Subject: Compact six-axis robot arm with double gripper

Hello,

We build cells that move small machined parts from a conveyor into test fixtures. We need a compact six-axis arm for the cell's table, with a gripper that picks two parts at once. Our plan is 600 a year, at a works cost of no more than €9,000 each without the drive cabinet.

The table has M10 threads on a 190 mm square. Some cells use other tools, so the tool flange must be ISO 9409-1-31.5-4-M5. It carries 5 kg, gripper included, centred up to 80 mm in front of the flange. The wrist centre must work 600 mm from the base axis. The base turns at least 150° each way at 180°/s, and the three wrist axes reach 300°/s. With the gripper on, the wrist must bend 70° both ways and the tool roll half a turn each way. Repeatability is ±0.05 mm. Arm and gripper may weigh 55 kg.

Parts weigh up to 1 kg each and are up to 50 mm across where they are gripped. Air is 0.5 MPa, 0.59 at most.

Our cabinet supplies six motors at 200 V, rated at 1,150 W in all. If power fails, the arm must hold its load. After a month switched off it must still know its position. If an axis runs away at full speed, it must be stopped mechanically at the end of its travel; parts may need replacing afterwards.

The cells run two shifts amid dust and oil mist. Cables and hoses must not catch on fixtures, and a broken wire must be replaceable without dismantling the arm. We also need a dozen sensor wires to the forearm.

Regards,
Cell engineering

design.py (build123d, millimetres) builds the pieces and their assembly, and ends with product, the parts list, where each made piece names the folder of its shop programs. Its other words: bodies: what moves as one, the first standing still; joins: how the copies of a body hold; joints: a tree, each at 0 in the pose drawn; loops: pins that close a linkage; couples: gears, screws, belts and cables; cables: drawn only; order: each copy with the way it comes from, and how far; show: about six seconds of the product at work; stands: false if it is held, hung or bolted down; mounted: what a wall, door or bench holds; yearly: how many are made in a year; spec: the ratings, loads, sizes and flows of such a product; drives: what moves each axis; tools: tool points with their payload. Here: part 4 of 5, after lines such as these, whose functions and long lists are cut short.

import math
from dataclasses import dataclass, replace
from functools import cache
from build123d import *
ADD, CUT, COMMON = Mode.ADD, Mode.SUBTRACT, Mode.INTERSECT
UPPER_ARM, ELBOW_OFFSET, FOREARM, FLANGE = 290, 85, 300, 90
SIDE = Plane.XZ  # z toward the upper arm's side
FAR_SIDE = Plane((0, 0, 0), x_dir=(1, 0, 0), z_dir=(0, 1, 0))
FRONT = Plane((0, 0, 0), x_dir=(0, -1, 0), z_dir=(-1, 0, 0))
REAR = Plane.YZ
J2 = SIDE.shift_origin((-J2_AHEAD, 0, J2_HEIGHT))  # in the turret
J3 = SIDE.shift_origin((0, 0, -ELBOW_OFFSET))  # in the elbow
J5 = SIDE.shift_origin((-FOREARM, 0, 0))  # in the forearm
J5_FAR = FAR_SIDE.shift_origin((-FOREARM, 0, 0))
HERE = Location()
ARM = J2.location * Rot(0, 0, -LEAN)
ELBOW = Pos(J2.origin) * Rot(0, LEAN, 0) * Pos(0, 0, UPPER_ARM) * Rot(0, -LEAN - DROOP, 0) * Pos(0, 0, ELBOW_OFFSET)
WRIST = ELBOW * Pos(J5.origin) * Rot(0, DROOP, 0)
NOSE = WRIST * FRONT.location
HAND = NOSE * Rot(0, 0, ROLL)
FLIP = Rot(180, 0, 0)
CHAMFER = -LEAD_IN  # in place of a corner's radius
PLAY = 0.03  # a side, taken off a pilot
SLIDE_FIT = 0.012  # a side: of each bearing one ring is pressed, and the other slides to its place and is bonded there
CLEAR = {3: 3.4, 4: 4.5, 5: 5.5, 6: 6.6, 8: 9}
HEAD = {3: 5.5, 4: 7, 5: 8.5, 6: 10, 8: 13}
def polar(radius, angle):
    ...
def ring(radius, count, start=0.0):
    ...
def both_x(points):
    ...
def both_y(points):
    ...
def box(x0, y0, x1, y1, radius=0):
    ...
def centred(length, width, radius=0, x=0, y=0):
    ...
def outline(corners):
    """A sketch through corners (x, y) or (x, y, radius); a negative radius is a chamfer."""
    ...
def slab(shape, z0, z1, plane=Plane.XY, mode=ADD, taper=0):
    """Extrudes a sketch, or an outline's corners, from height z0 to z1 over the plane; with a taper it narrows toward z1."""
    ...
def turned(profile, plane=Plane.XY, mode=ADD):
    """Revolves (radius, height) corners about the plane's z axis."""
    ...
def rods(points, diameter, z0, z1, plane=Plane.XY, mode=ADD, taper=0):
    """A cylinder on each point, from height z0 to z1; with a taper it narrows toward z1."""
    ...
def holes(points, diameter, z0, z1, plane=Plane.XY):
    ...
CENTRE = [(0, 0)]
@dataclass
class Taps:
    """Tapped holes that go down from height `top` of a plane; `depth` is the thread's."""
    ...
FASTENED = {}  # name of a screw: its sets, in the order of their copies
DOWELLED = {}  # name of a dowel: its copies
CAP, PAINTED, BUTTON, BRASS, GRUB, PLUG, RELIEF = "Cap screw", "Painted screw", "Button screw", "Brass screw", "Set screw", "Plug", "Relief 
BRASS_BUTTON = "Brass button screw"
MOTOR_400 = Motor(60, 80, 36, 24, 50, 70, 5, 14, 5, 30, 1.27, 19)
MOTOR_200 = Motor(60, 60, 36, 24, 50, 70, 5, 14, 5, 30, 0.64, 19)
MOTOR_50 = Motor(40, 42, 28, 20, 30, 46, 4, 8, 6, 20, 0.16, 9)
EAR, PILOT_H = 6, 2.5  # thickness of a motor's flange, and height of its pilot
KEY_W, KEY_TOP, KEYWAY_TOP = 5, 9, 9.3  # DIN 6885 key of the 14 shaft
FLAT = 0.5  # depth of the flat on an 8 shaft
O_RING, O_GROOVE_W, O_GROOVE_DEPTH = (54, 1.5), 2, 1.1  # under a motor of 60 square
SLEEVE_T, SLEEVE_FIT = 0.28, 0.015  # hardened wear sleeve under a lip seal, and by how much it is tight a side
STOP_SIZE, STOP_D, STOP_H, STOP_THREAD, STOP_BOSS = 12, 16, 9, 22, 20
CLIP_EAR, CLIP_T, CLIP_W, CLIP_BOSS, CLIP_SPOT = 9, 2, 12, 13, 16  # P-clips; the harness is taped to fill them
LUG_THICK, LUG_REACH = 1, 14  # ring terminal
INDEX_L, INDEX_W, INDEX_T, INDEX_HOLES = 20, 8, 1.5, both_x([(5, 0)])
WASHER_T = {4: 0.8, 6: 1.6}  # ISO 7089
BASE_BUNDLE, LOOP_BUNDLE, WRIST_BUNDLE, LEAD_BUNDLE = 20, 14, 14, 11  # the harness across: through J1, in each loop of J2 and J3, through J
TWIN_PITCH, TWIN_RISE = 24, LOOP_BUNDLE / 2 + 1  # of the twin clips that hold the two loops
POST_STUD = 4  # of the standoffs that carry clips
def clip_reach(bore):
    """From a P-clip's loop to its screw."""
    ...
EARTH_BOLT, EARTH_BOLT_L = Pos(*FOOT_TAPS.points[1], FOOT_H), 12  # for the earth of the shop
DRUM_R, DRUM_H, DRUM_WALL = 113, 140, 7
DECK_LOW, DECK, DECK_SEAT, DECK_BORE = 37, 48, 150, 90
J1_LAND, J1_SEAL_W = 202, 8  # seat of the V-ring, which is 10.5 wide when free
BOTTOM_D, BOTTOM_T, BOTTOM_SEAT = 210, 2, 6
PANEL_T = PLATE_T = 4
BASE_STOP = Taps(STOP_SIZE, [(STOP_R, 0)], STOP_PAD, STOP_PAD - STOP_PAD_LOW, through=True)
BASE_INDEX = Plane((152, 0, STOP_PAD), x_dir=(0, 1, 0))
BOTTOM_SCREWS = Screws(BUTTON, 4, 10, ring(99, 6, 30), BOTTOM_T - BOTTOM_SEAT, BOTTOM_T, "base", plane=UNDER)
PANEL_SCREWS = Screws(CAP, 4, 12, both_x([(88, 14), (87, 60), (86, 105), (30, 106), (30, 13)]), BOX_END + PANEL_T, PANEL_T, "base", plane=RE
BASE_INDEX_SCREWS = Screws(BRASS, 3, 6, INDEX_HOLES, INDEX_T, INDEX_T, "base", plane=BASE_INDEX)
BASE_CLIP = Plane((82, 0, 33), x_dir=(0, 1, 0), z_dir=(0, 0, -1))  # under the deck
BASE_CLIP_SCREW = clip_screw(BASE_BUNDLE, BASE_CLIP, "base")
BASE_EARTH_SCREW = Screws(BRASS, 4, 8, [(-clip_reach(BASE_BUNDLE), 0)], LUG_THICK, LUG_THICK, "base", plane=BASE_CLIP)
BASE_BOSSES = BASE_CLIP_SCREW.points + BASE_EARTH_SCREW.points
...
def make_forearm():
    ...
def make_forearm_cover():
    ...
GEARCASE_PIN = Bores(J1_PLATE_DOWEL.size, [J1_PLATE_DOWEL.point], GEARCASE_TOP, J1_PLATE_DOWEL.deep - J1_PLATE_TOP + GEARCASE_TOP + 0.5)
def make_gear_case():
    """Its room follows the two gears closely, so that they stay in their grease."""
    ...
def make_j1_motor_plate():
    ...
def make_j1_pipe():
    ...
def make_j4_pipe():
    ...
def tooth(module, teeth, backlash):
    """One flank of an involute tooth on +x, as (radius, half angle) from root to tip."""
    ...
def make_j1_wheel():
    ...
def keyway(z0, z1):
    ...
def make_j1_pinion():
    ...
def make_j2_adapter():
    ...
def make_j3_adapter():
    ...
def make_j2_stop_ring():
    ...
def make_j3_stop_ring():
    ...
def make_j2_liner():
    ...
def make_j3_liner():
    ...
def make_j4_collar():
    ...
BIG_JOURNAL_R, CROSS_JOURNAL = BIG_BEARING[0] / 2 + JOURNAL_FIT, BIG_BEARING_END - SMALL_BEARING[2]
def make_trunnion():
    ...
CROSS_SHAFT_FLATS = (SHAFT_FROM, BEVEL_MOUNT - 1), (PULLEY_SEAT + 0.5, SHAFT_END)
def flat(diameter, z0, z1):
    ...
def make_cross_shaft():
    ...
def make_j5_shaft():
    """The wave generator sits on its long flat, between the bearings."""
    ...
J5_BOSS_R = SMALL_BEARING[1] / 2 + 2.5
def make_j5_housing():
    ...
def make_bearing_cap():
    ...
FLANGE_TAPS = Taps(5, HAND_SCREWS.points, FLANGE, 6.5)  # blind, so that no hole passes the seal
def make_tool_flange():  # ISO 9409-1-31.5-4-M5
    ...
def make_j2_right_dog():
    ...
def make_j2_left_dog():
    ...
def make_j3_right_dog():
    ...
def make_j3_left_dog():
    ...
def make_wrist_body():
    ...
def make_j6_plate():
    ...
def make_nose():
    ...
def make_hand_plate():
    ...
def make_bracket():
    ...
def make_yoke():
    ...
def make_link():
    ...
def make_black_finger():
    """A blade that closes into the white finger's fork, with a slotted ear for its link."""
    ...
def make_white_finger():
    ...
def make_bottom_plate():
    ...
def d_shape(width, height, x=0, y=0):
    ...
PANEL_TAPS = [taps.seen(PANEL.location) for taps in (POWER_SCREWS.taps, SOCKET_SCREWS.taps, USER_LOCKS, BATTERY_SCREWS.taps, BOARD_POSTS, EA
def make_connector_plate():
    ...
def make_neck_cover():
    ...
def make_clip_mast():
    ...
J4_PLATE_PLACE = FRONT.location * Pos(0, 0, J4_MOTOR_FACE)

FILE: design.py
J4_PLATE_HOLES = [(J4_PIPE_D + 6, CENTRE), (MOTOR_50.pilot + 0.4, [polar(J4_SPAN, J4_MOTOR_ANGLE)])]
J4_PLATE_TAPS = [J4_MOTOR_SCREWS.taps.seen(J4_PLATE_PLACE)]
SLACKEN, TIGHTEN = 2.25, 0.75  # travel of a plate in its slots; a belt is pulled to 23 N with a spring scale on the motor


def slots(points, angle):
    half = CLEAR[4] / 2
    return [Pos(x, y) * Rot(0, 0, angle) * outline(box(-half - TIGHTEN, -half, half + SLACKEN, half, half - 0.05)) for x, y in points]


def motor_plate(plan, round_holes, slotted, tapped):
    with BuildPart() as part:
        slab(plan, 0, PLATE_T)
        for diameter, points in round_holes:
            holes(points, diameter, 0, PLATE_T)
        for slot in slotted:
            slab(slot, 0, PLATE_T, mode=CUT)
        for taps in tapped:
            taps.cut()
    return part.part


def make_j4_motor_plate():
    return motor_plate(J4_PLATE, J4_PLATE_HOLES, slots(POSTS, J4_MOTOR_ANGLE), J4_PLATE_TAPS)


WRIST_PLATE_HOLES = [(MOTOR_50.pilot + 0.4, CENTRE)]
WRIST_PLATE_TAPS = [taps.seen(WRIST_MOTORS[0].location) for taps in (WRIST_MOTOR_SCREWS[0].taps, FOREARM_POST_TAP)]


def make_wrist_motor_plate():
    return motor_plate(WRIST_PLATE, WRIST_PLATE_HOLES, slots(PLATE_HOLES, 0), WRIST_PLATE_TAPS)


INDEX_PLAN = [(-INDEX_L / 2, -INDEX_W / 2, 1), (INDEX_L / 2, -INDEX_W / 2, 1), (INDEX_L / 2, INDEX_W / 2, 1), (1.5, INDEX_W / 2), (0, INDEX_W / 2 - 2), (-1.5, INDEX_W / 2),
              (-INDEX_L / 2, INDEX_W / 2, 1)]


def make_index_plate():
    """Its notch meets a mark on the next link at the zero of an axis."""
    with BuildPart() as part:
        slab(INDEX_PLAN, 0, INDEX_T)
        holes(INDEX_HOLES, CLEAR[3], 0, INDEX_T)
    return part.part


def make_battery_board():
    with BuildPart() as part:
        slab(box(-BOARD_L / 2, -BOARD_W / 2, BOARD_L / 2, BOARD_W / 2), 0, BOARD_T)
        holes(BOARD_HOLES, 3.2, 0, BOARD_T)
    return part.part


# ================================================================== bought: motors and reducers
# Faces, pilots and bolt circles follow the catalogue units of each size
RUN = 0.05  # a side, between the parts of a unit that turn in each other


def motor_body(m, half, z0, z1):
    """A length of the square frame, with its corners cut back for the screws."""
    slab(box(-half, -half, half, half, -m.side / 12), z0, z1)
    holes(ring(m.pcd / 2, 4, 45), HEAD[m.screw] + 2, z0, z1)


@cache
def make_stator(m):
    with BuildPart() as part:
        motor_body(m, m.side / 2, -m.stator, -EAR)
        slab(box(-m.side / 2, -m.side / 2, m.side / 2, m.side / 2, -m.side / 20), -EAR, 0)
        rods(CENTRE, m.pilot - 2 * PLAY, 0, PILOT_H)
        holes(CENTRE, m.side / 2 + 1, -m.stator, -EAR - 4)
        holes(CENTRE, m.shaft + 3 + 2 * RUN, -m.stator, PILOT_H)
        holes(m.ears, CLEAR[m.screw], -EAR, 0)
    return part.part


def shaft_tap(m):
    return Taps(5, CENTRE, m.reach, 11)


@cache
def make_rotor(m):
    r, magnets = m.shaft / 2, m.side / 4
    with BuildPart() as part:
        turned([(0, 6 - m.length), (r, 6 - m.length), (r, 3 - m.stator), (magnets, 3 - m.stator), (magnets, -EAR - 4.1), (r + 1.5, -EAR - 4.1), (r + 1.5, m.shoulder),
                (r, m.shoulder), (r, m.reach, CHAMFER), (0, m.reach)])
        if m.screw == 5:
            slab(box(0, -KEY_W / 2, KEY_TOP, KEY_W / 2), m.shoulder + 1, m.reach - 2)
            shaft_tap(m).cut()
        else:
            flat(m.shaft, m.shoulder + 1, m.reach)
    return part.part


@cache
def make_brake(m):
    with BuildPart() as part:
        motor_body(m, m.side / 2, -m.stator - m.brake, -m.stator)
        holes(CENTRE, m.shaft + 2 * RUN, -m.length, 0)
    return part.part


@cache
def make_encoder(m):
    """The encoder's cover, with the plugs for power and brake, and for the encoder."""
    with BuildPart() as part:
        motor_body(m, m.side / 2 - 5, -m.length, m.encoder - m.length)
        holes(CENTRE, m.shaft + 1, 5 - m.length, 0)
        for k in (0, 1):
            x, y, z = m.socket(k)
            slab(box(y - 4.5, z - 5, y + 4.5, z + 5, 1.5), x - 7, x, REAR)
    return part.part


J1_BORE = J1_SHAFT_D / 2 + RUN


def make_j1_circular_spline():
    pilot = J1_PILOTS[0] / 2 - PLAY
    with BuildPart() as part:
        turned([(J1_BORE, DECK - 4), (pilot, DECK - 4, CHAMFER), (pilot, DECK), (J1_RING_D / 2, DECK, CHAMFER), (J1_RING_D / 2, J1_RING_TOP, CHAMFER),
                (J1_CASE_D / 2 + RUN, J1_RING_TOP), (J1_CASE_D / 2 + RUN, DECK + 8), (J1_BORE, DECK + 8)])
        J1_BASE_SCREWS.taps.cut()
        J1_BASE_DOWEL.lower.cut()
    return part.part


def make_j1_flexspline():
    pilot = J1_PILOTS[1] / 2 - PLAY
    with BuildPart() as part:
        turned([(J1_BORE, J1_CASE_TOP + 3), (pilot, J1_CASE_TOP + 3, CHAMFER), (pilot, J1_CASE_TOP), (J1_CASE_D / 2, J1_CASE_TOP, CHAMFER), (J1_CASE_D / 2, DECK + 8 + RUN),
                (41, DECK + 8 + RUN), (41, 82), (J1_BORE, 82)])
        J1_CASE_SCREWS.taps.cut()
    return part.part


def make_j1_wave_generator():
    with BuildPart() as part:
        turned([(J1_SHAFT_BORE / 2, J1_PIPE_LOW), (J1_SHAFT_D / 2, J1_PIPE_LOW), (J1_SHAFT_D / 2, 62), (41 - RUN, 62), (41 - RUN, 76), (J1_SHAFT_D / 2 - 0.01, 76),
                (J1_SHAFT_D / 2 - 0.01, J1_SHAFT_TOP), (J1_SHAFT_BORE / 2, J1_SHAFT_TOP)])
        J1_GEAR_SCREWS.taps.cut()
    return part.part


def make_circular_spline(j):
    """With the outer ring of the crossed-roller bearing."""
    output, case, flange, _, pilot = j.reducer
    front, back, floor, _ = j.levels
    with BuildPart() as part:
        turned([(pilot - 4, floor), (pilot - PLAY, floor, CHAMFER), (pilot - PLAY, back), (flange - PLAY, back, CHAMFER), (flange - PLAY, front, CHAMFER), (case, front),
                (case, OUTPUT_FACE - 1, -1), (output + RUN, OUTPUT_FACE - 1), (output + RUN, OUTPUT_FACE - 14), (pilot - 4, OUTPUT_FACE - 14)])
        holes(PIVOT_SCREWS[j.body]["reducer"].points, CLEAR[5], back, front)
    return part.part


def output_taps(j):
    screws = PIVOT_SCREWS[j.body]["output"]
    return Taps(screws.size, screws.points, OUTPUT_FACE, 12, through=True)


def make_flexspline(j):
    """With the output flange."""
    output, cup, spigot = j.reducer[0], j.reducer[4] - 4 - RUN, j.hub[3]
    with BuildPart() as part:
        turned([(cup - 1, j.levels[2] + 1), (cup, j.levels[2] + 1), (cup, OUTPUT_FACE - 14 + RUN), (output, OUTPUT_FACE - 14 + RUN), (output, OUTPUT_FACE, CHAMFER),
                (spigot, OUTPUT_FACE, CHAMFER), (spigot, OUTPUT_FACE - 13), (cup - 1, OUTPUT_FACE - 13)])
        output_taps(j).cut()
        replace(PIVOT_DOWELS[j.body]["output"].lower, plane=Plane.XY).cut()
    return part.part


def make_wave_generator(j):
    cam, face, m = j.reducer[4] - 5 - 2 * RUN, j.levels[3], j.motor
    with BuildPart() as part:
        turned([(m.shaft / 2, face + m.shoulder + 1, CHAMFER), (12, face + m.shoulder + 1), (12, j.levels[2] + 2), (cam, j.levels[2] + 2), (cam, j.levels[2] + 13),
                (12, j.levels[2] + 13), (12, face + m.reach + 3), (CLEAR[5] / 2, face + m.reach + 3), (CLEAR[5] / 2, face + m.reach), (m.shaft / 2, face + m.reach)])
        keyway(face, face + m.reach)
    return part.part


J4_BORE, J4_CASE_END = J4_SHAFT_D / 2 + RUN, J4_RING_FACE - 5


def make_j4_circular_spline():
    pilot = J4_CASE_PILOT / 2 - PLAY
    with BuildPart() as part:
        turned([(J4_BORE, BELL_FLOOR - 3), (pilot, BELL_FLOOR - 3, CHAMFER), (pilot, BELL_FLOOR), (J4_CASE_D / 2, BELL_FLOOR, CHAMFER), (J4_CASE_D / 2, J4_CASE_END),
                (22, J4_CASE_END), (22, 72), (J4_BORE, 72)])
        J4_CASE_SCREWS.taps.seen(FRONT.location).cut()
    return part.part


def make_j4_flexspline():
    pilot, rim = J4_PILOT / 2 - PLAY, J4_RING_D / 2 - 0.5
    with BuildPart() as part:
        turned([(J4_CASE_D / 2 + RUN, J4_RING_BACK), (rim, J4_RING_BACK, CHAMFER), (rim, J4_RING_FACE), (pilot, J4_RING_FACE), (pilot, J4_RING_FACE + 3, CHAMFER),
                (J4_BORE, J4_RING_FACE + 3), (J4_BORE, J4_CASE_END - 1),
                (21, J4_CASE_END - 1), (21, 75), (22 - RUN, 75), (22 - RUN, J4_CASE_END + RUN), (J4_CASE_D / 2 + RUN, J4_CASE_END + RUN)])
        J4_OUTPUT_SCREWS.clear(FRONT.location)
    return part.part


def make_j4_wave_generator():
    r = J4_SHAFT_D / 2
    with BuildPart() as part:
        turned([(J4_SHAFT_BORE / 2, J4_SHAFT_END), (r, J4_SHAFT_END, CHAMFER), (r, J4_SHAFT_SEAT), (r + 2, J4_SHAFT_SEAT), (r + 2, BELL_END), (r, BELL_END), (r, 76),
                (21 - RUN, 76), (21 - RUN, 86), (r, 86), (r, J4_RING_FACE), (J4_SHAFT_BORE / 2, J4_RING_FACE)])
        flat(J4_SHAFT_D, J4_SHAFT_END, J4_SHAFT_SEAT - 1)
    return part.part


J5_CUP_R = 21.5

def make_j5_circular_spline():
    bore, case, spigot = J5_OUTPUT_D / 2 + RUN, J5_CASE_D / 2 - PLAY, J5_SPIGOT_D / 2 - PLAY
    with BuildPart() as part:
        turned([(bore, J5_OUTPUT_FACE + 1.5), (case, J5_OUTPUT_FACE + 1.5, CHAMFER), (case, J5_FLANGE_SEAT), (spigot, J5_FLANGE_SEAT), (spigot, J5_END - 0.3, CHAMFER),
                (spigot - 2, J5_END - 0.3), (spigot - 2, J5_FLANGE_SEAT), (J5_CUP_R + RUN, J5_FLANGE_SEAT - 1), (J5_CUP_R + RUN, 30), (bore, 30)])
        J5_CASE_SCREWS.taps.seen(J5.location).cut()
    return part.part


def make_j5_flexspline():
    r, pilot = J5_OUTPUT_D / 2, J5_PILOT / 2
    with BuildPart() as part:
        turned([(pilot, J5_OUTPUT_FACE, -0.3), (r, J5_OUTPUT_FACE), (r, 30 + RUN), (J5_CUP_R, 30 + RUN), (J5_CUP_R, J5_CAM[1]), (J5_CUP_R - 1, J5_CAM[1]),
                (J5_CUP_R - 1, 32), (pilot, 32)])
        J5_OUTPUT_SCREWS.taps.seen(SIDE.location).cut()
    return part.part


def make_j5_wave_generator():
    with BuildPart() as part:
        turned(box(J5_BOSS_R + 1, J5_CAM[0], J5_CUP_R - 1 - RUN, J5_CAM[1]))
        turned(box(SHAFT_SHOULDER / 2, J5_CAM_HUB[0], J5_BOSS_R + 3, J5_CAM_HUB[1]))
        slab(box(SHAFT_SHOULDER / 2 - FLAT + SLIDE_FIT, -4, SHAFT_SHOULDER / 2 + 1, 4), *J5_CAM_HUB)
    return part.part


J6_WEB = NOSE_SEAM + 6


def make_j6_circular_spline():
    boss, case, bore = J6_BOSS_D / 2 - PLAY, J6_CASE_D / 2 - PLAY, J6_OUTPUT_D / 2 + RUN
    with BuildPart() as part:
        turned([(SHAFT_SHOULDER / 2 + RUN, J6_BOSS_FROM), (boss, J6_BOSS_FROM, CHAMFER), (boss, NOSE_SEAM), (case, NOSE_SEAM), (case, J6_CASE_END, CHAMFER),
                (bore, J6_CASE_END), (bore, J6_WEB), (SHAFT_SHOULDER / 2 + RUN, J6_WEB)])
        J6_CASE_SCREWS.taps.cut()
    return part.part


def make_j6_flexspline():
    r = J6_OUTPUT_D / 2 - 0.01
    with BuildPart() as part:
        turned([(0, J6_WEB + 10), (r - 1, J6_WEB + 10), (r - 1, J6_WEB + RUN), (r, J6_WEB + RUN), (r, J6_OUTPUT_FACE, CHAMFER), (0, J6_OUTPUT_FACE)])
        FLANGE_SCREWS.taps.cut()
        FLANGE_DOWEL.upper.cut()
    return part.part


def make_j6_wave_generator():
    cam = J6_OUTPUT_D / 2 - 1 - RUN
    with BuildPart() as part:
        turned([(0, SHAFT_FROM), (SHAFT_D / 2, SHAFT_FROM, CHAMFER), (SHAFT_D / 2, BEVEL_MOUNT), (SHAFT_SHOULDER / 2, BEVEL_MOUNT), (SHAFT_SHOULDER / 2, J6_WEB + 0.5),
                (cam, J6_WEB + 0.5), (cam, J6_WEB + 8), (0, J6_WEB + 8)])
        flat(SHAFT_D, *CROSS_SHAFT_FLATS[0])
    return part.part


# ================================================================== bought: drive elements, fittings and fasteners
def pulley_radius(teeth):
    return teeth * BELT_PITCH / 2 / math.pi - BELT_CORD


def hub_tap(bore, outside, height):
    return Taps(3, [(0, height)], outside, outside - bore / 2 + 1, REAR, True)


def pulley_tap(teeth, bore):
    return hub_tap(bore, pulley_radius(teeth), PULLEY_W / 2)


@cache
def make_pulley(kind, bore):
    teeth, behind, ahead = kind
    r = pulley_radius(teeth)
    with BuildPart() as part:
        turned([(0, 0), (r, 0, 0 if behind else -0.3), (r, PULLEY_W, 0 if ahead else -0.3), (0, PULLEY_W)])
        holes(ring(r - 0.25, teeth, 180 / teeth), 1.8, 0, PULLEY_W)
        for z0, z1 in ((-behind, 0), (PULLEY_W, PULLEY_W + ahead)):
            if z1 > z0:
                rods(CENTRE, 2 * r + 4, z0, z1)
        holes(CENTRE, bore, -behind, PULLEY_W + ahead)
        pulley_tap(teeth, bore).cut()
    return part.part


@cache
def make_belt(span, teeth, other_teeth):
    """Round a pulley on the origin and another `span` along x."""
    def band(extra):
        r0, r1 = pulley_radius(teeth) + extra, pulley_radius(other_teeth) + extra
        angle = math.degrees(math.acos((r0 - r1) / span))
        (x0, y0), (x1, y1) = polar(r0, angle), polar(r1, angle)
        with BuildSketch() as sketch:
            with BuildLine():
                ThreePointArc((x0, y0), (-r0, 0), (x0, -y0))
                ThreePointArc((span + x1, y1), (span + r1, 0), (span + x1, -y1))
                for way in (1, -1):
                    Line((x0, way * y0), (span + x1, way * y1))
            make_face()
        return sketch.sketch

    with BuildPart() as part:
        slab(band(BELT_T), (PULLEY_W - BELT_W) / 2, (PULLEY_W + BELT_W) / 2)
        slab(band(0.01), 0, PULLEY_W, mode=CUT)
    return part.part


MITRE_TAP = hub_tap(SHAFT_D, BEVEL_HUB / 2, BEVEL_SCREW_Z)


@cache
def make_mitre_gear():  # module 1, apex of the pitch cone on the origin
    cone, face = BEVEL_TEETH / math.sqrt(2), 4.3
    inner = 1 - face / cone

    def on_back_cone(radius, angle, share=1.0):
        rise = (radius - cone) / math.sqrt(2)
        return Vector(*polar(BEVEL_TEETH / 2 + rise, angle * math.sqrt(2)), BEVEL_TEETH / 2 - rise) * share

    flank = tooth(1, BEVEL_TEETH * math.sqrt(2), BEVEL_BACKLASH)
    root = on_back_cone(flank[0][0], 0)
    corners = [(root.X - 0.3, -flank[0][1] * math.sqrt(2)), *[(on_back_cone(r, 0).X, -a * math.sqrt(2)) for r, a in flank[1:]]]
    corners += [(r, -a) for r, a in reversed(corners)]

    def section(share):
        return Face(Wire.make_polygon([Vector(r, r * math.tan(math.radians(a)), BEVEL_TEETH - r) * share for r, a in corners]))

    with BuildPart() as one:
        loft([section(1), section(inner)], ruled=True)
    with BuildPart() as part:
        turned([(SHAFT_D / 2, root.Z * inner), (root.X * inner, root.Z * inner), (root.X, root.Z), (BEVEL_HUB / 2, BEVEL_TEETH - BEVEL_HUB / 2 + 0.3),
                (BEVEL_HUB / 2, BEVEL_MOUNT - 0.5), (SHAFT_SHOULDER / 2, BEVEL_MOUNT - 0.5), (SHAFT_SHOULDER / 2, BEVEL_MOUNT), (SHAFT_D / 2, BEVEL_MOUNT)])
        with PolarLocations(0, BEVEL_TEETH):
            add(one.part)
        MITRE_TAP.cut()
    return part.part


@cache
def make_bearing_ring(bearing, outer):
    bore, outside, width = bearing
    race = bore / 2 + (outside - bore) / 6.2
    with BuildPart() as part:
        turned(box(race + RUN, 0, outside / 2, width) if outer else box(bore / 2, 0, race, width))
    return part.part


SEAL_GRIP, SEAL_LIP = 0.1, 0.3  # a side: by which a seal is larger than its seat, and its lip is drawn into its track


def make_sleeve(shaft, z0, z1):
    with BuildPart() as part:
        turned(box(shaft / 2 - SLEEVE_FIT, z0, shaft / 2 + SLEEVE_T, z1))
    return part.part


@cache
def make_o_ring():
    with BuildPart() as part:
        Torus((O_RING[0] + O_RING[1]) / 2, O_RING[1] / 2)
    return part.part


@cache
def make_seal(shaft, outside, width, sleeve=0.0):  # radial lip seal, DIN 3760
    r, rim, case = shaft / 2 + sleeve, outside / 2 + SEAL_GRIP, 1.2 if shaft > 10 else 0.8
    with BuildPart() as part:
        turned([(r + 1, 0), (r + 1.6, 0), (r + 1.6, width - case), (rim - case, width - case), (rim - case, 0), (rim, 0), (rim, width), (r + 0.8, width),
                (r + 0.8, 0.65 * width), (r - SEAL_LIP, 0.45 * width)])
    return part.part


def make_j1_seal():  # V-ring 200 L, as fitted: its bore of 182 is stretched onto the turret, and its lip runs on the rim of the drum
    r = J1_LAND / 2 - SEAL_GRIP
    with BuildPart() as part:
        turned([(r, J1_SEAL_W), (r + 5, J1_SEAL_W), (r + 5, 3.2), (r + 1.5, 2.6), (r + 7, 0.6), (r + 6.6, -2 * SEAL_LIP), (r, 1.8)])
    return part.part


@cache
def make_screw(kind, size, length):
    """ISO 4762, ISO 7380 or ISO 4026."""
    sunk, button = kind in (GRUB, PLUG, RELIEF), kind in (BUTTON, BRASS_BUTTON)
    top = 0 if sunk else 0.55 * size if button else size
    with BuildPart() as part:
        if sunk:
            turned([(0, -length), (size / 2, -length, -0.35), (size / 2, 0), (0, 0)])
        else:
            rim = [(0.95 * size, 0), (0.95 * size, 0.4), (0.45 * size, top)] if button else [(HEAD[size] / 2, 0), (HEAD[size] / 2, top, -0.1 * size)]
            turned([(0, -length), (size / 2, -length), (size / 2, 0), *rim, (0, top)])
        key = size / 2 if sunk else {3: 2, 4: 2.5}[size] if button else {3: 2.5, 4: 3, 5: 4, 6: 5, 8: 6}[size]
        slab(ring(key / math.sqrt(3), 6), top - size / 2 + 0.3 * button, top, mode=CUT)
    return part.part


def hexagon(across, z0, z1, plane=Plane.XY):
    slab(ring(across / math.sqrt(3), 6, 30), z0, z1, plane)


@cache
def make_nut(size):  # ISO 10511
    flats, height = {4: (3.2, 5), 5: (4.7, 6.2)}[size]
    with BuildPart() as part:
        slab(ring((size + 3) / math.sqrt(3), 6), 0, flats)
        turned([(0, flats), (size / 2 + 1.3, flats), (size / 2 + 1.3, height, 0.8), (0, height)])
        holes(CENTRE, size, 0, height)
    return part.part


@cache
def make_dowel(size, length):  # ISO 2338
    with BuildPart() as part:
        turned([(0, 0), (size / 2, 0, -size / 10), (size / 2, length, -size / 10), (0, length)])
    return part.part


@cache
def make_washer(size):  # ISO 7089
    bore, outside = {4: (4.3, 9), 6: (6.4, 12)}[size]
    with BuildPart() as part:
        turned(box(bore / 2, 0, outside / 2, WASHER_T[size]))
    return part.part


def make_earth_bolt():  # ISO 4017 M6
    with BuildPart() as part:
        hexagon(10, 0, 4)
        rods(CENTRE, 6, -EARTH_BOLT_L, 0)
    return part.part


def stud(size, length):
    """A male thread that goes down from z = 0."""
    return Taps(size, CENTRE, 0, length).threads(male=True)


@cache
def make_standoff(size, height, thread):
    with BuildPart() as part:
        hexagon(HEAD[size], 0, height)
        rods(CENTRE, size, 0, -thread)
        Taps(size, CENTRE, height, standoff_depth(height)).cut()
    return part.part


def standoff_depth(height):
    return min(9, height - 2.5)


def make_post(height):
    return make_standoff(4, height, POST_STUD)


@cache
def make_stop_bolt():
    with BuildPart() as part:
        turned([(0, -STOP_THREAD), (STOP_SIZE / 2, -STOP_THREAD), (STOP_SIZE / 2, 0), (STOP_D / 2, 0), (STOP_D / 2, STOP_H, 1), (0, STOP_H)])
        slab(ring(6 / math.sqrt(3), 6), STOP_H - 4, STOP_H, mode=CUT)
    return part.part


@cache
def make_cable_clamp(bore):
    """A P-clip: its loop lies along y, and its foot on z = 0."""
    loop, half = [(0, bore / 2 + 1)], CLIP_W / 2
    with BuildPart() as part:
        rods(loop, bore + 2, -half, half, SIDE)
        slab(box(0, -half, clip_reach(bore) + half, half, 2), 0, CLIP_T)
        holes(loop, bore, -half, half, SIDE)
        holes([(clip_reach(bore), 0)], CLEAR[4], 0, CLIP_T)
    return part.part


@cache
def make_twin_clamp():
    """Its loops lie along y, on both sides of its screw."""
    loops, half = both_x([(TWIN_PITCH / 2, TWIN_RISE)]), CLIP_W / 2
    with BuildPart() as part:
        rods(loops, LOOP_BUNDLE + 2, -half, half, SIDE)
        slab(centred(TWIN_PITCH, CLIP_W), 0, CLIP_T)
        holes(loops, LOOP_BUNDLE, -half, half, SIDE)
        holes(CENTRE, CLEAR[4], 0, CLIP_T)
    return part.part


def coupler_way(k):
    """Across the block, and over the lid: ways 0 to 7 lie on its +x half, in two rows."""
    columns = COUPLER_WAYS[0] // 2
    return (columns - 0.5 - k % columns - columns * (k // 8)) * COUPLER_PITCH, (k // columns % 2 + 0.5) * COUPLER_PITCH


AIR_WAYS = 4, 13


def make_coupler_block():
    """Each way has a keyed and latched plug at either end; two ways pass air."""
    width, height = (count * COUPLER_PITCH for count in COUPLER_WAYS)
    with BuildPart() as part:
        slab(centred(width, COUPLER_L - 16), 0, height)
        slab(centred(2 * COUPLER_SCREWS.points[0][0] + 8, 8, 3), 0, COUPLER_EAR)
        for k in range(math.prod(COUPLER_WAYS)):
            slab(centred(COUPLER_PITCH - 0.7, COUPLER_PITCH - 0.7, -0.6, *coupler_way(k)), -COUPLER_L / 2, COUPLER_L / 2, SIDE)
        holes([coupler_way(k) for k in AIR_WAYS], AIR_BORE, -COUPLER_L / 2, COUPLER_L / 2, SIDE)
        holes(COUPLER_SCREWS.points, CLEAR[3], 0, COUPLER_EAR)
    return part.part


SOCKET_BACK, POWER_BACK = 16, 10


def make_power_socket():
    """Its contacts are hooded, and a lever locks the cable's plug."""
    length, width, height = POWER_HOUSING
    with BuildPart() as part:
        slab(centred(*POWER_FLANGE[:2], 4), 0, POWER_FLANGE[2])
        slab(centred(length, width, 4), 0, height)
        slab(centred(length - 6, width - 6, 2), 14, height, mode=CUT)
        slab(centred(*POWER_INSERT, 2), -POWER_BACK, 14)
        rods([(6 * (column - 3), 4.6 * (row - 2.5)) for column in range(7) for row in range(6)], 1.6, 14, 24)
        for way in (1, -1):
            slab([(-4, 13, 3), (4, 13, 3), (width / 2 + 8, height - 4), (width / 2 + 8, height + 3), (-4, 22, 3)], way * length / 2, way * (length / 2 + 1.5), REAR)
        rods([(width / 2 + 6, height)], 7, -length / 2, length / 2, REAR)
        holes(POWER_EARS, CLEAR[4], 0, POWER_FLANGE[2])
    return part.part


def make_signal_socket():
    with BuildPart() as part:
        slab(box(-SOCKET_FLANGE / 2, -SOCKET_FLANGE / 2, SOCKET_FLANGE / 2, SOCKET_FLANGE / 2, 4), 0, 3)
        rods(CENTRE, SOCKET_D, -SOCKET_BACK, 20)
        holes(CENTRE, SOCKET_D - 4, 6, 20)
        slab(box(-1.2, SOCKET_D / 2 - 3.5, 1.2, SOCKET_D / 2 - 1), 6, 19)
        rods([*ring(9.6, 20), *ring(6.4, 14), *ring(3.2, 6), *CENTRE], 1, 6, 15)
        holes(SOCKET_EARS, CLEAR[3], 0, 3)
    return part.part


def make_user_socket():  # D-sub 15
    with BuildPart() as part:
        slab(box(-19.6, -6.25, 19.6, 6.25, 1), 0, USER_FLANGE)
        slab(d_shape(*USER_BODY), -10, 0)
        slab(d_shape(25.2, 7.8), 0, USER_FLANGE + LOCK_H)
        holes([((k - 7) * 1.385, 1.42 * (-1) ** k) for k in range(15)], 1.1, 3, USER_FLANGE + LOCK_H)
        holes(both_x([(USER_PITCH / 2, 0)]), CLEAR[3], 0, USER_FLANGE)
    return part.part


@cache
def make_screw_lock():  # takes the plug's 4-40 jackscrew
    with BuildPart() as part:
        hexagon(4.75, 0, LOCK_H)
        rods(CENTRE, 3, -LOCK_STUD, 0)
        holes(CENTRE, 2.85, 1.5, LOCK_H)
    return part.part


USER_OUTLET_BACK = 11


def make_user_outlet():  # M12 panel socket
    with BuildPart() as part:
        hexagon(13, 0, 3)
        rods(CENTRE, 12, -USER_OUTLET_BACK, 11)
        holes(CENTRE, 8.3, 4, 11)
    return part.part


BATTERY_W, BATTERY_L, BATTERY_H = 31, 29, 16


def make_battery():
    with BuildPart() as part:
        slab(box(-5, -23, 5, 23, 3), 0, 2)
        slab(box(-BATTERY_W / 2, 0, BATTERY_W / 2, BATTERY_H, 5), -BATTERY_L / 2, BATTERY_L / 2, SIDE)
        holes(BATTERY_EARS, CLEAR[3], 0, 2)
    return part.part


@cache
def make_earth_lug():
    with BuildPart() as part:
        slab(box(-4, -4, 8, 4, 3.5), 0, LUG_THICK)
        slab(box(-2, 0, 2, 4, 1), 6, LUG_REACH, REAR)
        holes(CENTRE, CLEAR[4], 0, LUG_THICK)
    return part.part


LAMP_STEM = 16


def make_lamp_holder():
    with BuildPart() as part:
        turned([(0, -LAMP_STEM), (6, -LAMP_STEM), (6, 0), (11, 0), (11, 4, -0.6), (9.5, 4), (9.5, 1.5), (0, 1.5)])
    return part.part


def make_lamp_lens():
    with BuildPart() as part:
        turned([(0, 1.5), (9.5, 1.5), (9.5, 17, 8.5), (0, 17)])
    return part.part


UNION_BACK, UNION_FRONT, AIR_BORE = 10, 13, 2.5


@cache
def make_air_union():  # push-in, for a 4 tube inside and a 6 tube outside
    with BuildPart() as part:
        hexagon(12, 0, 6)
        rods(CENTRE, 10, -UNION_BACK, UNION_FRONT)
        holes(CENTRE, AIR_BORE, -UNION_BACK, UNION_FRONT)
    return part.part


ELBOW_OUT, ELBOW_MOUTH, FITTING_D, PORT_DEPTH = 9.5, 19, 11, 5


def push_in(plane, mouth):
    """One leg of a push-in fitting, with its release collar."""
    turned([(0, 0), (FITTING_D / 2 - 1, 0), (FITTING_D / 2 - 1, mouth - 12), (FITTING_D / 2, mouth - 11), (FITTING_D / 2, mouth - 2.5), (4, mouth - 2.5), (4, mouth - 1.2),
            (5, mouth - 1.2), (5, mouth), (0, mouth)], plane)


@cache
def make_air_elbow(thread):
    """Its stud goes down z, and its tube leaves along y."""
    leg = FAR_SIDE.shift_origin((0, 0, ELBOW_OUT))
    with BuildPart() as part:
        rods(CENTRE, 10, -thread, 0)
        hexagon(11, 0, 3.5)
        turned([(0, 0), (4.8, 0), (4.8, ELBOW_OUT + 4.8, 3), (0, ELBOW_OUT + 4.8)])
        push_in(leg, ELBOW_MOUTH)
        holes(CENTRE, AIR_BORE, -thread, ELBOW_OUT + 1.5)
        holes(CENTRE, AIR_BORE - 0.2, 0, ELBOW_MOUTH, leg)
    return part.part


@cache
def make_air_tee():
    """Its run lies along x, and its branch along y."""
    legs = [REAR, FRONT, FAR_SIDE]
    with BuildPart() as part:
        slab(box(-5, -5, 5, 5, 1.5), -5, 5)
        for leg in legs:
            push_in(leg, ELBOW_MOUTH)
        holes(CENTRE, AIR_BORE, -ELBOW_MOUTH, ELBOW_MOUTH, REAR)
        holes(CENTRE, AIR_BORE - 0.2, 0, ELBOW_MOUTH, FAR_SIDE)
    return part.part


CYLINDER_REAR, PORT_FACE = HAND_BACK - CYLINDER_L, CYLINDER_D / 2 - 1
CYLINDER_TAPS = [Taps(4, both_y([(0, CYLINDER_SCREWS.points[0][1])]), HAND_BACK, 9), Taps(10, [(0, z) for z in PORTS], PORT_FACE, PORT_DEPTH + 1, REAR, True)]
PISTON_T = 4
PISTON_AT = CYLINDER_REAR + (CYLINDER_L - STROKE - PISTON_T) / 2


@cache
def make_cylinder():
    with BuildPart() as part:
        for z in (CYLINDER_REAR, HAND_BACK - CYLINDER_HEAD):
            turned([(0, z), (CYLINDER_D / 2, z, CHAMFER), (CYLINDER_D / 2, z + CYLINDER_HEAD, CHAMFER), (0, z + CYLINDER_HEAD)])
        rods(CENTRE, CYLINDER_BORE + 5, CYLINDER_REAR, HAND_BACK)
        rods(ring(26, 4, 45), 7, CYLINDER_REAR + 1, HAND_BACK - 1)
        slab(box(PORT_FACE, -10, 40, 10), CYLINDER_REAR, HAND_BACK, mode=CUT)
        holes(CENTRE, CYLINDER_BORE, PISTON_AT - RUN, PISTON_AT + PISTON_T + STROKE + RUN)
        holes(CENTRE, ROD_D + 2 * RUN, PISTON_AT, HAND_BACK)
        holes([(0, z) for z in PORTS], AIR_BORE, 12, PORT_FACE, REAR)
        holes([(14, 0)], AIR_BORE + 1, PORTS[1] - 2, PORTS[0] + 2)
        for taps in CYLINDER_TAPS:
            taps.cut()
    return part.part


@cache
def make_piston_rod():
    with BuildPart() as part:
        turned([(0, PISTON_AT), (CYLINDER_BORE / 2 - RUN, PISTON_AT), (CYLINDER_BORE / 2 - RUN, PISTON_AT + PISTON_T), (ROD_D / 2, PISTON_AT + PISTON_T),
                (ROD_D / 2, ROD_END, CHAMFER), (0, ROD_END)])
        GRIPPERS[0].rod_screw.taps.cut()
    return part.part


# ================================================================== where the pieces stand
def at(plane, x, y, z=0):
    return plane.location * Pos(x, y, z)

def fastened(kind, size, length):
    return [place for screws in FASTENED[f"{kind} M{size}x{length}"] for place in screws.places()]


def under(screws):
    """Where a nut stands."""
    return screws.frame * screws.taps.places()[0] * FLIP


AT_J2, AT_J3 = J2.location, ELBOW * J3.location
AT_J4, AT_J5, AT_FAR_CHEEK = ELBOW * FRONT.location, ELBOW * J5.location, ELBOW * J5_FAR.location
AT_TRUNNION = WRIST * FAR_SIDE.location
J2_DRIVE, J3_DRIVE = SHOULDER.clocked, ELBOW * KNUCKLE.clocked
J2_MOTOR = J2_DRIVE * Pos(0, 0, SHOULDER.levels[3]) * Rot(0, 0, -90)
J3_MOTOR = J3_DRIVE * Pos(0, 0, KNUCKLE.levels[3])
LARGE_MOTORS = [J1_MOTOR.location, J2_MOTOR]
SMALL_MOTORS = [ELBOW * m.location for m in (J4_MOTOR, *WRIST_MOTORS)]
O_RINGS = [face * Pos(0, 0, O_GROOVE_DEPTH / 2) for face in (*LARGE_MOTORS, J3_MOTOR)]
STOP_BOLTS = [*BASE_STOP.places(), *TURRET_STOP.places(), *[ARM * place for place in ARM_STOPS.places()]]
TWIN_CLIPS = [TURRET_CLIP.location, *[ARM * plane.location for plane in ARM_CLIPS], ELBOW * ELBOW_CLIP.location]
CLIP_POSTS = LEAD_POST_TAP.places()[0], ELBOW * FOREARM_POST_TAP.places()[0]
WRIST_SEALS = AT_TRUNNION * Pos(0, 0, TRUNNION_SEAL_AT), AT_J5 * Pos(0, 0, J5_HOUSING_TOP - WRIST_SEAL[2])
INDEXES = [BASE_INDEX.location, TURRET_INDEX.location, *[ELBOW * plane.location for plane in FOREARM_INDEXES]]
EARTH_SCREWS = EARTH_SCREW, BASE_EARTH_SCREW, TURRET_EARTH_SCREW, ARM_EARTH_SCREW, ELBOW_EARTH_SCREW, FOREARM_EARTH_SCREW
LUG_TURNS = (90, 90, 90, 90), (90,), (45,), (-90, 90), (-150,), (90,)
EARTHS = [(s.body, s.frame * place * Rot(0, 0, turn)) for s, turns in zip(EARTH_SCREWS, LUG_TURNS) for place, turn in zip(s.taps.places(), turns)]
INLETS = AIR_INLETS.places()
OUTLETS = [ELBOW * place * Rot(0, 0, OUTLETS_TURN) for place in AIR_OUTLETS.places()]
LAMP = ELBOW * LAMP_TAP.places()[0]
CYLINDERS = [g.frame * Rot(0, 0, 90 - 90 * g.side) for g in GRIPPERS]
AIR_ELBOWS = [g.frame * Rot(0, 90 * g.side, 0) * Pos(-g.side * z, 0, PORT_FACE) * Rot(0, 0, g.side * turn) for g in GRIPPERS for z, turn in zip(PORTS, PORT_TURNS)]
SMALL_BEARINGS = [*[AT_TRUNNION * Pos(0, 0, z) for z in (TRUNNION_IN, CROSS_JOURNAL)], *[AT_J5 * Pos(0, 0, z) for z in J5_BEARINGS_AT]]
PULLEYS = list(SMALL_PULLEYS.values())


def dog_place(j, k):
    return j.frame * j.plane.location * Rot(0, 0, -j.dogs[k]) * Pos(0, 0, RING_FACE)


if __name__ == "__main__":
    assembly = Compound(children=[
        HERE * make_base(),  # Base-1
        Pos(0, 0, BOTTOM_SEAT - BOTTOM_T) * make_bottom_plate(),  # Bottom plate-1
        PANEL.location * make_connector_plate(),  # Connector plate-1
        at(PANEL, *POWER_SOCKET, PANEL_T) * make_power_socket(),  # Power socket-1
        at(PANEL, *SIGNAL_SOCKET, PANEL_T) * make_signal_socket(),  # Signal socket-1
        at(PANEL, *USER_SOCKET, PANEL_T) * make_user_socket(),  # User socket-1
        BATTERY.location * make_battery(),  # Battery-1
        BOARD.location * make_battery_board(),  # Battery board-1
        *[place * make_standoff(3, BOARD_LIFT, PANEL_T) for place in BOARD_POSTS.places()],  # Board standoff
        *[place * make_earth_lug() for _, place in EARTHS],  # Earth lug
        *[place * make_air_union() for place in INLETS],  # Air union
        *[place * make_stop_bolt() for place in STOP_BOLTS],  # Urethane stop
        *[place * make_index_plate() for place in INDEXES],  # Index plate
        *[place * make_screw_lock() for place in USER_LOCKS.places(USER_FLANGE)],  # Screw lock
        EARTH_BOLT * make_washer(6),  # Earth washer-1
        EARTH_BOLT * Pos(0, 0, WASHER_T[6]) * make_earth_bolt(),  # Earth bolt-1
        Pos(0, 0, DRUM_H) * make_j1_seal(),  # J1 seal-1
        HERE * make_j1_circular_spline(),  # J1 circular spline-1
        HERE * make_j1_flexspline(),  # J1 flexspline-1
        J1_INPUT * make_j1_wave_generator(),  # J1 wave generator-1
        J1_INPUT * make_j1_wheel(),  # J1 wheel-1
        J1_MOTOR.location * make_j1_pinion(),  # J1 pinion-1
        HERE * make_gear_case(),  # Gear case-1
        HERE * make_j1_motor_plate(),  # J1 motor plate-1
        HERE * make_j1_pipe(),  # J1 pipe-1
        HERE * make_sleeve(GEAR_SEAL[0], *GEAR_SLEEVE),  # Gear sleeve-1
        Pos(0, 0, GEAR_WEB) * FLIP * make_seal(*GEAR_SEAL, SLEEVE_T),  # Gear seal-1
        *[place * make_o_ring() for place in O_RINGS],  # O-ring
        *[place * make_stator(MOTOR_400) for place in LARGE_MOTORS],  # 400 W stator
        *[place * make_rotor(MOTOR_400) for place in LARGE_MOTORS],  # 400 W rotor
        *[place * make_brake(MOTOR_400) for place in LARGE_MOTORS],  # 400 W brake
        *[place * make_encoder(MOTOR_400) for place in LARGE_MOTORS],  # 400 W encoder
        HERE * make_turret(),  # Turret-1
        HATCH.location * make_hatch_cover(),  # Hatch cover-1
        at(FAR_SIDE, 0, 0, NECK_PAD) * make_neck_cover(),  # Neck cover-1
        HERE * make_clip_mast(),  # Clip mast-1
        cap_place(SHOULDER) * make_shoulder_cap(),  # Shoulder cap-1
        J2_DRIVE * make_j2_adapter(),  # J2 adapter-1
        J2_DRIVE * make_circular_spline(SHOULDER),  # J2 circular spline-1
        ARM * make_flexspline(SHOULDER),  # J2 flexspline-1
        J2_DRIVE * Rot(0, 0, -90) * make_wave_generator(SHOULDER),  # J2 wave generator-1
        AT_J2 * make_j2_liner(),  # J2 liner-1
        AT_J2 * make_j2_stop_ring(),  # J2 stop ring-1
        AT_J2 * Pos(0, 0, SHOULDER.bearing_seat) * make_bearing_ring(SHOULDER.bearing, False),  # 6817 inner ring-1
        AT_J2 * Pos(0, 0, SHOULDER.bearing_seat) * make_bearing_ring(SHOULDER.bearing, True),  # 6817 outer ring-1
        dog_place(SHOULDER, 0) * make_j2_right_dog(),  # J2 right dog-1
        dog_place(SHOULDER, 1) * make_j2_left_dog(),  # J2 left dog-1
        ARM * make_upper_arm(),  # Upper arm-1
        ARM * make_arm_cover(),  # Arm cover-1
        ARM * LID.location * make_coupler_block(),  # Coupler block-1
        *[place * make_twin_clamp() for place in TWIN_CLIPS],  # Cable clamp
        BASE_CLIP.location * make_cable_clamp(BASE_BUNDLE),  # Base clamp-1
        LEAD_CLIP.location * make_cable_clamp(LEAD_BUNDLE),  # Lead clamp-1
        ELBOW * FOREARM_CLIP.location * make_cable_clamp(WRIST_BUNDLE),  # Forearm clamp-1
        CLIP_POSTS[0] * make_post(LEAD_POST),  # Lead standoff-1
        CLIP_POSTS[1] * make_post(FOREARM_POST),  # Forearm standoff-1
        ELBOW * make_elbow(),  # Elbow-1
        ELBOW * make_rear_cover(),  # Rear cover-1
        ELBOW * SIDE.location * make_side_cover(),  # Side cover-1
        ELBOW * cap_place(KNUCKLE) * make_elbow_cap(),  # Elbow cap-1
        LAMP * make_lamp_holder(),  # Lamp holder-1
        LAMP * make_lamp_lens(),  # Lamp lens-1
        J3_MOTOR * make_stator(MOTOR_200),  # 200 W stator-1
        J3_MOTOR * make_rotor(MOTOR_200),  # 200 W rotor-1
        J3_MOTOR * make_brake(MOTOR_200),  # 200 W brake-1
        J3_MOTOR * make_encoder(MOTOR_200),  # 200 W encoder-1
        J3_DRIVE * make_j3_adapter(),  # J3 adapter-1
        J3_DRIVE * make_circular_spline(KNUCKLE),  # J3 circular spline-1
        ARM * Pos(0, UPPER_ARM) * make_flexspline(KNUCKLE),  # J3 flexspline-1
        J3_DRIVE * make_wave_generator(KNUCKLE),  # J3 wave generator-1
        AT_J3 * make_j3_liner(),  # J3 liner-1
        AT_J3 * make_j3_stop_ring(),  # J3 stop ring-1
        AT_J3 * Pos(0, 0, KNUCKLE.bearing_seat) * make_bearing_ring(KNUCKLE.bearing, False),  # 6814 inner ring-1
        AT_J3 * Pos(0, 0, KNUCKLE.bearing_seat) * make_bearing_ring(KNUCKLE.bearing, True),  # 6814 outer ring-1
        dog_place(KNUCKLE, 0) * make_j3_right_dog(),  # J3 right dog-1
        dog_place(KNUCKLE, 1) * make_j3_left_dog(),  # J3 left dog-1
        *[place * make_stator(MOTOR_50) for place in SMALL_MOTORS],  # 50 W stator
        *[place * make_rotor(MOTOR_50) for place in SMALL_MOTORS],  # 50 W rotor
        *[place * make_brake(MOTOR_50) for place in SMALL_MOTORS],  # 50 W brake
        *[place * make_encoder(MOTOR_50) for place in SMALL_MOTORS],  # 50 W encoder
        PULLEYS[0] * make_pulley(J4_DRIVER, SHAFT_D),  # J4 pulley-1
        *[place * make_pulley(WRIST_DRIVER, SHAFT_D) for place in PULLEYS[1:3]],  # Small pulley
        *[place * make_pulley(WRIST_DRIVEN, SHAFT_D) for place in PULLEYS[3:]],  # Plain pulley
        ELBOW * J4_INPUT * make_pulley(J4_DRIVEN, J4_SHAFT_D),  # Large pulley-1
        AT_J4 * Pos(0, 0, J4_SHAFT_END) * Rot(0, 0, J4_MOTOR_ANGLE) * make_belt(J4_SPAN, J4_DRIVEN[0], J4_DRIVER[0]),  # J4 belt-1
        *[place * Pos(0, 0, PULLEY_SEAT) * Rot(0, 0, BELT_SLOPE) * make_belt(WRIST_SPAN, WRIST_DRIVEN[0], WRIST_DRIVER[0]) for place in (AT_J5, AT_FAR_CHEEK)],  # Wrist belt
        ELBOW * J4_PLATE_PLACE * make_j4_motor_plate(),  # J4 motor plate-1
        *[AT_J4 * place * make_standoff(4, J4_POST, BELL_FLOOR - BELL_END) for place in J4_POST_TAPS.places()],  # J4 standoff
        AT_J4 * make_j4_collar(),  # J4 collar-1
        AT_J4 * Pos(0, 0, COLLAR_FACE - J4_SEAL[2]) * make_seal(*J4_SEAL, SLEEVE_T),  # J4 seal-1
        AT_J4 * make_sleeve(J4_SEAL[0], *J4_SLEEVE),  # J4 sleeve-1
        AT_J4 * make_j4_circular_spline(),  # J4 circular spline-1
        AT_J4 * make_j4_flexspline(),  # J4 flexspline-1
        AT_J4 * J4_CLOCK * make_j4_wave_generator(),  # J4 wave generator-1
        AT_J4 * make_j4_pipe(),  # J4 pipe-1
        ELBOW * make_forearm(),  # Forearm-1
        *[ELBOW * side.location * make_forearm_cover() for side in (SIDE, FAR_SIDE)],  # Forearm cover
        ELBOW * USER_OUTLET.places()[0] * make_user_outlet(),  # User outlet-1
        *[place * make_wrist_motor_plate() for place in SMALL_MOTORS[1:]],  # Wrist motor plate
        AT_J5 * make_j5_circular_spline(),  # J5 circular spline-1
        WRIST * SIDE.location * make_j5_flexspline(),  # J5 flexspline-1
        AT_J5 * make_j5_wave_generator(),  # J5 wave generator-1
        AT_J5 * make_j5_shaft(),  # J5 shaft-1
        AT_J5 * make_j5_housing(),  # J5 housing-1
        WRIST * make_wrist_body(),  # Wrist body-1
        AT_J5 * Pos(0, 0, J5_SEAL_SEAT) * make_seal(*J5_SEAL),  # J5 seal-1
        AT_TRUNNION * make_trunnion(),  # Trunnion-1
        AT_TRUNNION * make_cross_shaft(),  # Cross shaft-1
        *[place * make_seal(*WRIST_SEAL) for place in WRIST_SEALS],  # Wrist seal

        *[place * make_bearing_ring(SMALL_BEARING, False) for place in SMALL_BEARINGS],  # 688 inner ring
        *[place * make_bearing_ring(SMALL_BEARING, True) for place in SMALL_BEARINGS],  # 688 outer ring
        AT_TRUNNION * Pos(0, 0, BIG_BEARING_AT) * make_bearing_ring(BIG_BEARING, False),  # 6805 inner ring-1
        AT_TRUNNION * Pos(0, 0, BIG_BEARING_AT) * make_bearing_ring(BIG_BEARING, True),  # 6805 outer ring-1
        AT_FAR_CHEEK * make_bearing_cap(),  # Bearing cap-1
        *[place * make_mitre_gear() for place in MITRE_GEARS.values()],  # Mitre gear
        NOSE * make_j6_plate(),  # J6 plate-1
        NOSE * make_j6_circular_spline(),  # J6 circular spline-1
        HAND * make_j6_flexspline(),  # J6 flexspline-1
        MITRE_GEARS["j6 input"] * make_j6_wave_generator(),  # J6 wave generator-1
        NOSE * make_nose(),  # Nose-1
        NOSE * Pos(0, 0, J6_SEAL_SEAT) * make_seal(*J6_SEAL),  # J6 seal-1
        HAND * make_tool_flange(),  # Tool flange-1
        *[dowel.place * make_dowel(4, 10) for dowel in DOWELLED["Dowel 4x10"]],  # Dowel 4x10
        HAND_DOWEL.place * make_dowel(5, 10),  # Dowel 5x10-1
        J1_BASE_DOWEL.place * make_dowel(5, 12),  # Dowel 5x12-1
        J1_PLATE_DOWEL.place * make_dowel(5, 16),  # Dowel 5x16-1
        HAND * make_hand_plate(),  # Hand plate-1
        *[place * make_cylinder() for place in CYLINDERS],  # Cylinder
        *[g.slide * make_piston_rod() for g in GRIPPERS],  # Piston rod
        *[g.slide * make_yoke() for g in GRIPPERS],  # Yoke
        *[g.frame * Rot(0, 0, turn) * make_bracket() for g in GRIPPERS for turn in (0, 180)],  # Bracket
        *[place * make_link() for g in GRIPPERS for place in g.links],  # Link
        *[g.fingers[0] * make_black_finger() for g in GRIPPERS],  # Black finger
        *[g.fingers[1] * make_white_finger() for g in GRIPPERS],  # White finger
        *[under(g.pivot_screw) * make_nut(5) for g in GRIPPERS],  # Pivot nut
        *[under(pin) * make_nut(4) for g in GRIPPERS for pin in g.pins],  # Link nut
        *[place * make_washer(4) for g in GRIPPERS for place in g.washers],  # Link washer
        *[place * make_air_elbow(UNION_BACK) for place in OUTLETS],  # Air outlet
        *[place * make_air_elbow(PORT_DEPTH) for place in AIR_ELBOWS],  # Air elbow
        *[place * make_air_tee() for place in TEES],  # Air tee
        *[place * make_screw(CAP, 3, 5) for place in fastened(CAP, 3, 5)],  # Cap screw M3x5
        *[place * make_screw(CAP, 3, 6) for place in fastened(CAP, 3, 6)],  # Cap screw M3x6
        *[place * make_screw(CAP, 3, 10) for place in fastened(CAP, 3, 10)],  # Cap screw M3x10
        *[place * make_screw(CAP, 3, 12) for place in fastened(CAP, 3, 12)],  # Cap screw M3x12
        *[place * make_screw(CAP, 3, 25) for place in fastened(CAP, 3, 25)],  # Cap screw M3x25
        *[place * make_screw(CAP, 4, 8) for place in fastened(CAP, 4, 8)],  # Cap screw M4x8
        *[place * make_screw(CAP, 4, 10) for place in fastened(CAP, 4, 10)],  # Cap screw M4x10
        *[place * make_screw(CAP, 4, 12) for place in fastened(CAP, 4, 12)],  # Cap screw M4x12
        *[place * make_screw(CAP, 4, 16) for place in fastened(CAP, 4, 16)],  # Cap screw M4x16
        *[place * make_screw(CAP, 4, 20) for place in fastened(CAP, 4, 20)],  # Cap screw M4x20
        *[place * make_screw(CAP, 5, 10) for place in fastened(CAP, 5, 10)],  # Cap screw M5x10
        *[place * make_screw(CAP, 5, 12) for place in fastened(CAP, 5, 12)],  # Cap screw M5x12
        *[place * make_screw(CAP, 5, 16) for place in fastened(CAP, 5, 16)],  # Cap screw M5x16
        *[place * make_screw(CAP, 5, 20) for place in fastened(CAP, 5, 20)],  # Cap screw M5x20
        *[place * make_screw(CAP, 5, 30) for place in fastened(CAP, 5, 30)],  # Cap screw M5x30
        *[place * make_screw(CAP, 5, 35) for place in fastened(CAP, 5, 35)],  # Cap screw M5x35
        *[place * make_screw(CAP, 6, 16) for place in fastened(CAP, 6, 16)],  # Cap screw M6x16
        *[place * make_screw(CAP, 6, 25) for place in fastened(CAP, 6, 25)],  # Cap screw M6x25
        *[place * make_screw(CAP, 6, 30) for place in fastened(CAP, 6, 30)],  # Cap screw M6x30
        *[place * make_screw(CAP, 8, 20) for place in fastened(CAP, 8, 20)],  # Cap screw M8x20
        *[place * make_screw(PAINTED, 4, 8) for place in fastened(PAINTED, 4, 8)],  # Painted screw M4x8
        *[place * make_screw(PAINTED, 4, 10) for place in fastened(PAINTED, 4, 10)],  # Painted screw M4x10
        *[place * make_screw(PAINTED, 4, 12) for place in fastened(PAINTED, 4, 12)],  # Painted screw M4x12
        *[place * make_screw(PAINTED, 4, 16) for place in fastened(PAINTED, 4, 16)],  # Painted screw M4x16
        *[place * make_screw(PAINTED, 4, 45) for place in fastened(PAINTED, 4, 45)],  # Painted screw M4x45
        *[place * make_screw(PAINTED, 5, 6) for place in fastened(PAINTED, 5, 6)],  # Painted screw M5x6
        *[place * make_screw(PAINTED, 5, 10) for place in fastened(PAINTED, 5, 10)],  # Painted screw M5x10
        *[place * make_screw(PAINTED, 5, 12) for place in fastened(PAINTED, 5, 12)],  # Painted screw M5x12
        *[place * make_screw(PAINTED, 5, 16) for place in fastened(PAINTED, 5, 16)],  # Painted screw M5x16
        *[place * make_screw(BUTTON, 4, 10) for place in fastened(BUTTON, 4, 10)],  # Button screw M4x10
        *[place * make_screw(BRASS, 3, 5) for place in fastened(BRASS, 3, 5)],  # Brass screw M3x5
        *[place * make_screw(BRASS, 3, 6) for place in fastened(BRASS, 3, 6)],  # Brass screw M3x6
        *[place * make_screw(BRASS, 4, 5) for place in fastened(BRASS, 4, 5)],  # Brass screw M4x5
        *[place * make_screw(BRASS, 4, 8) for place in fastened(BRASS, 4, 8)],  # Brass screw M4x8
        *[place * make_screw(BRASS_BUTTON, 3, 6) for place in fastened(BRASS_BUTTON, 3, 6)],  # Brass button screw M3x6
        *[place * make_screw(GRUB, 3, 4) for place in fastened(GRUB, 3, 4)],  # Set screw M3x4
        *[place * make_screw(GRUB, 4, 5) for place in fastened(GRUB, 4, 5)],  # Set screw M4x5
        *[place * make_screw(PLUG, 6, 6) for place in fastened(PLUG, 6, 6)],  # Plug M6x6
        *[place * make_screw(PLUG, 8, 6) for place in fastened(PLUG, 8, 6)],  # Plug M8x6
        *[place * make_screw(RELIEF, 6, 6) for place in fastened(RELIEF, 6, 6)],  # Relief plug M6x6
    ])


# ================================================================== cables and air tubes
FRAMES = {"base": HERE, "turret": HERE, "upper arm": ARM, "elbow": ELBOW, "forearm": ELBOW, "flange": HAND}
POWER, SIGNAL, AIR, EARTH_WIRE = "#d9671e plastic", "#3f8f4f plastic", "#3a7bd5 plastic", "#9dbb2c plastic"
RED_TUBE, BLACK_TUBE = "#b3121f plastic", "black plastic"
MOUTH = at(FAR_SIDE, 0, -ELBOW_OUT, ELBOW_MOUTH)  # of an air elbow
AXIS_MOTORS = [("turret", LARGE_MOTORS[0], MOTOR_400), ("turret", J2_MOTOR, MOTOR_400), ("elbow", J3_MOTOR, MOTOR_200),
               *[(body, place, MOTOR_50) for body, place in zip(("elbow", "forearm", "forearm"), SMALL_MOTORS)]]
# The hoses to the hand are coiled beside the forearm's far cover, each between the other's turns. Drawn out they are 0.9 m long, and J5 and J6 at their ends take 0.6
COIL_X, COIL_Y, COIL_Z, COIL_R, COIL_PITCH, COIL_TURNS = -176, 104, -24, 32, 20, 3.25


def point(place):
    return [round(v, 3) for v in place.position]


def heading(place):
    return [round(v, 6) + 0 for v in Plane(place).z_dir]


def run(body, *points, place=HERE):
    """Stations of a way, from points in a body's own frame, or at a place in it."""
    frame = FRAMES[body] * place
    return [(body, (frame * Pos(p)).position) for p in points]


def headings(stations):
    """The direction of a smooth curve at each station."""
    steps = [b - a for (_, a), (_, b) in zip(stations, stations[1:])]
    return [way.normalized() for way in (steps[0], *[a.normalized() * b.length + b.normalized() * a.length for a, b in zip(steps, steps[1:])], steps[-1])]


def bunch(lay, side, *runs, twist=0):
    """The stations of lines that go one way side by side. Each keeps its place (u, v) in the lay; u starts along `side` of the first body, and twists over the first run."""
    middle, lines = sum(runs, []), {name: [] for name in lay}
    across = Plane(FRAMES[middle[0][0]] * Plane((0, 0, 0), z_dir=side).location).z_dir
    for k, ((body, centre), way) in enumerate(zip(middle, headings(middle))):
        across = (across - way * across.dot(way)).normalized()
        if 1 < k < len(runs[0]):
            cos, sin = polar(1, twist / (len(runs[0]) - 2))
            across = across * cos + way.cross(across) * sin
        for name, (u, v) in lay.items():
            lines[name].append((body, centre + across * u + way.cross(across) * v))
    return lines


def rolling_loop(j, way, hub, leave, turn, bend):
    """One of a joint's two loops, from the barrel's window to the inside of the hub: along the liner's floor, up in a turn, and back under the ring.

    `hub` is the angle of the hub's window; the floor's leg begins `leave` from the barrel's window, and the turn lies `turn` from the middle between the two.
    The bend into the hub, of radius `bend`, doesn't move.
    """
    r, low, high = j.mouth_r - LOOP_ROOM, j.liner_seat + LINER_T + LOOP_HALF, RING_ROOF - LOOP_HALF
    enter = math.degrees(math.asin((bend + LOOP_HALF + 0.5) / (r - bend)))
    start, tip, end = j.window[0] + way * leave, (j.window[0] + hub) / 2 + way * turn, hub + way * enter

    def leg(a, b, z):
        count = math.ceil(abs(b - a) / 15)
        return [(*polar(r, a + (b - a) * k / count), z) for k in range(count + 1)]

    rise = (high - low) / 2
    bight = [(*polar(r, tip + way * math.degrees(LOOP_OVAL * ahead / r)), low + rise - down) for k in range(1, 12) for down, ahead in [polar(rise, 15 * k)]]
    x, y = polar(r - bend, end)
    inward = [(x + u, y + v, high - k * k / 5) for k in range(1, 4) for u, v in [polar(bend, end - way * (enter + 90) * k / 5)]]
    fixed = run(j.body, *leg(start, tip, low), *bight[:6], place=j.plane.location)
    return fixed + [("upper arm", p) for _, p in run(j.body, *bight[6:], *leg(tip, end, high), *inward, place=j.plane.location)]


def along(name, *bunches):
    return [station for lines in bunches for station in lines[name]]
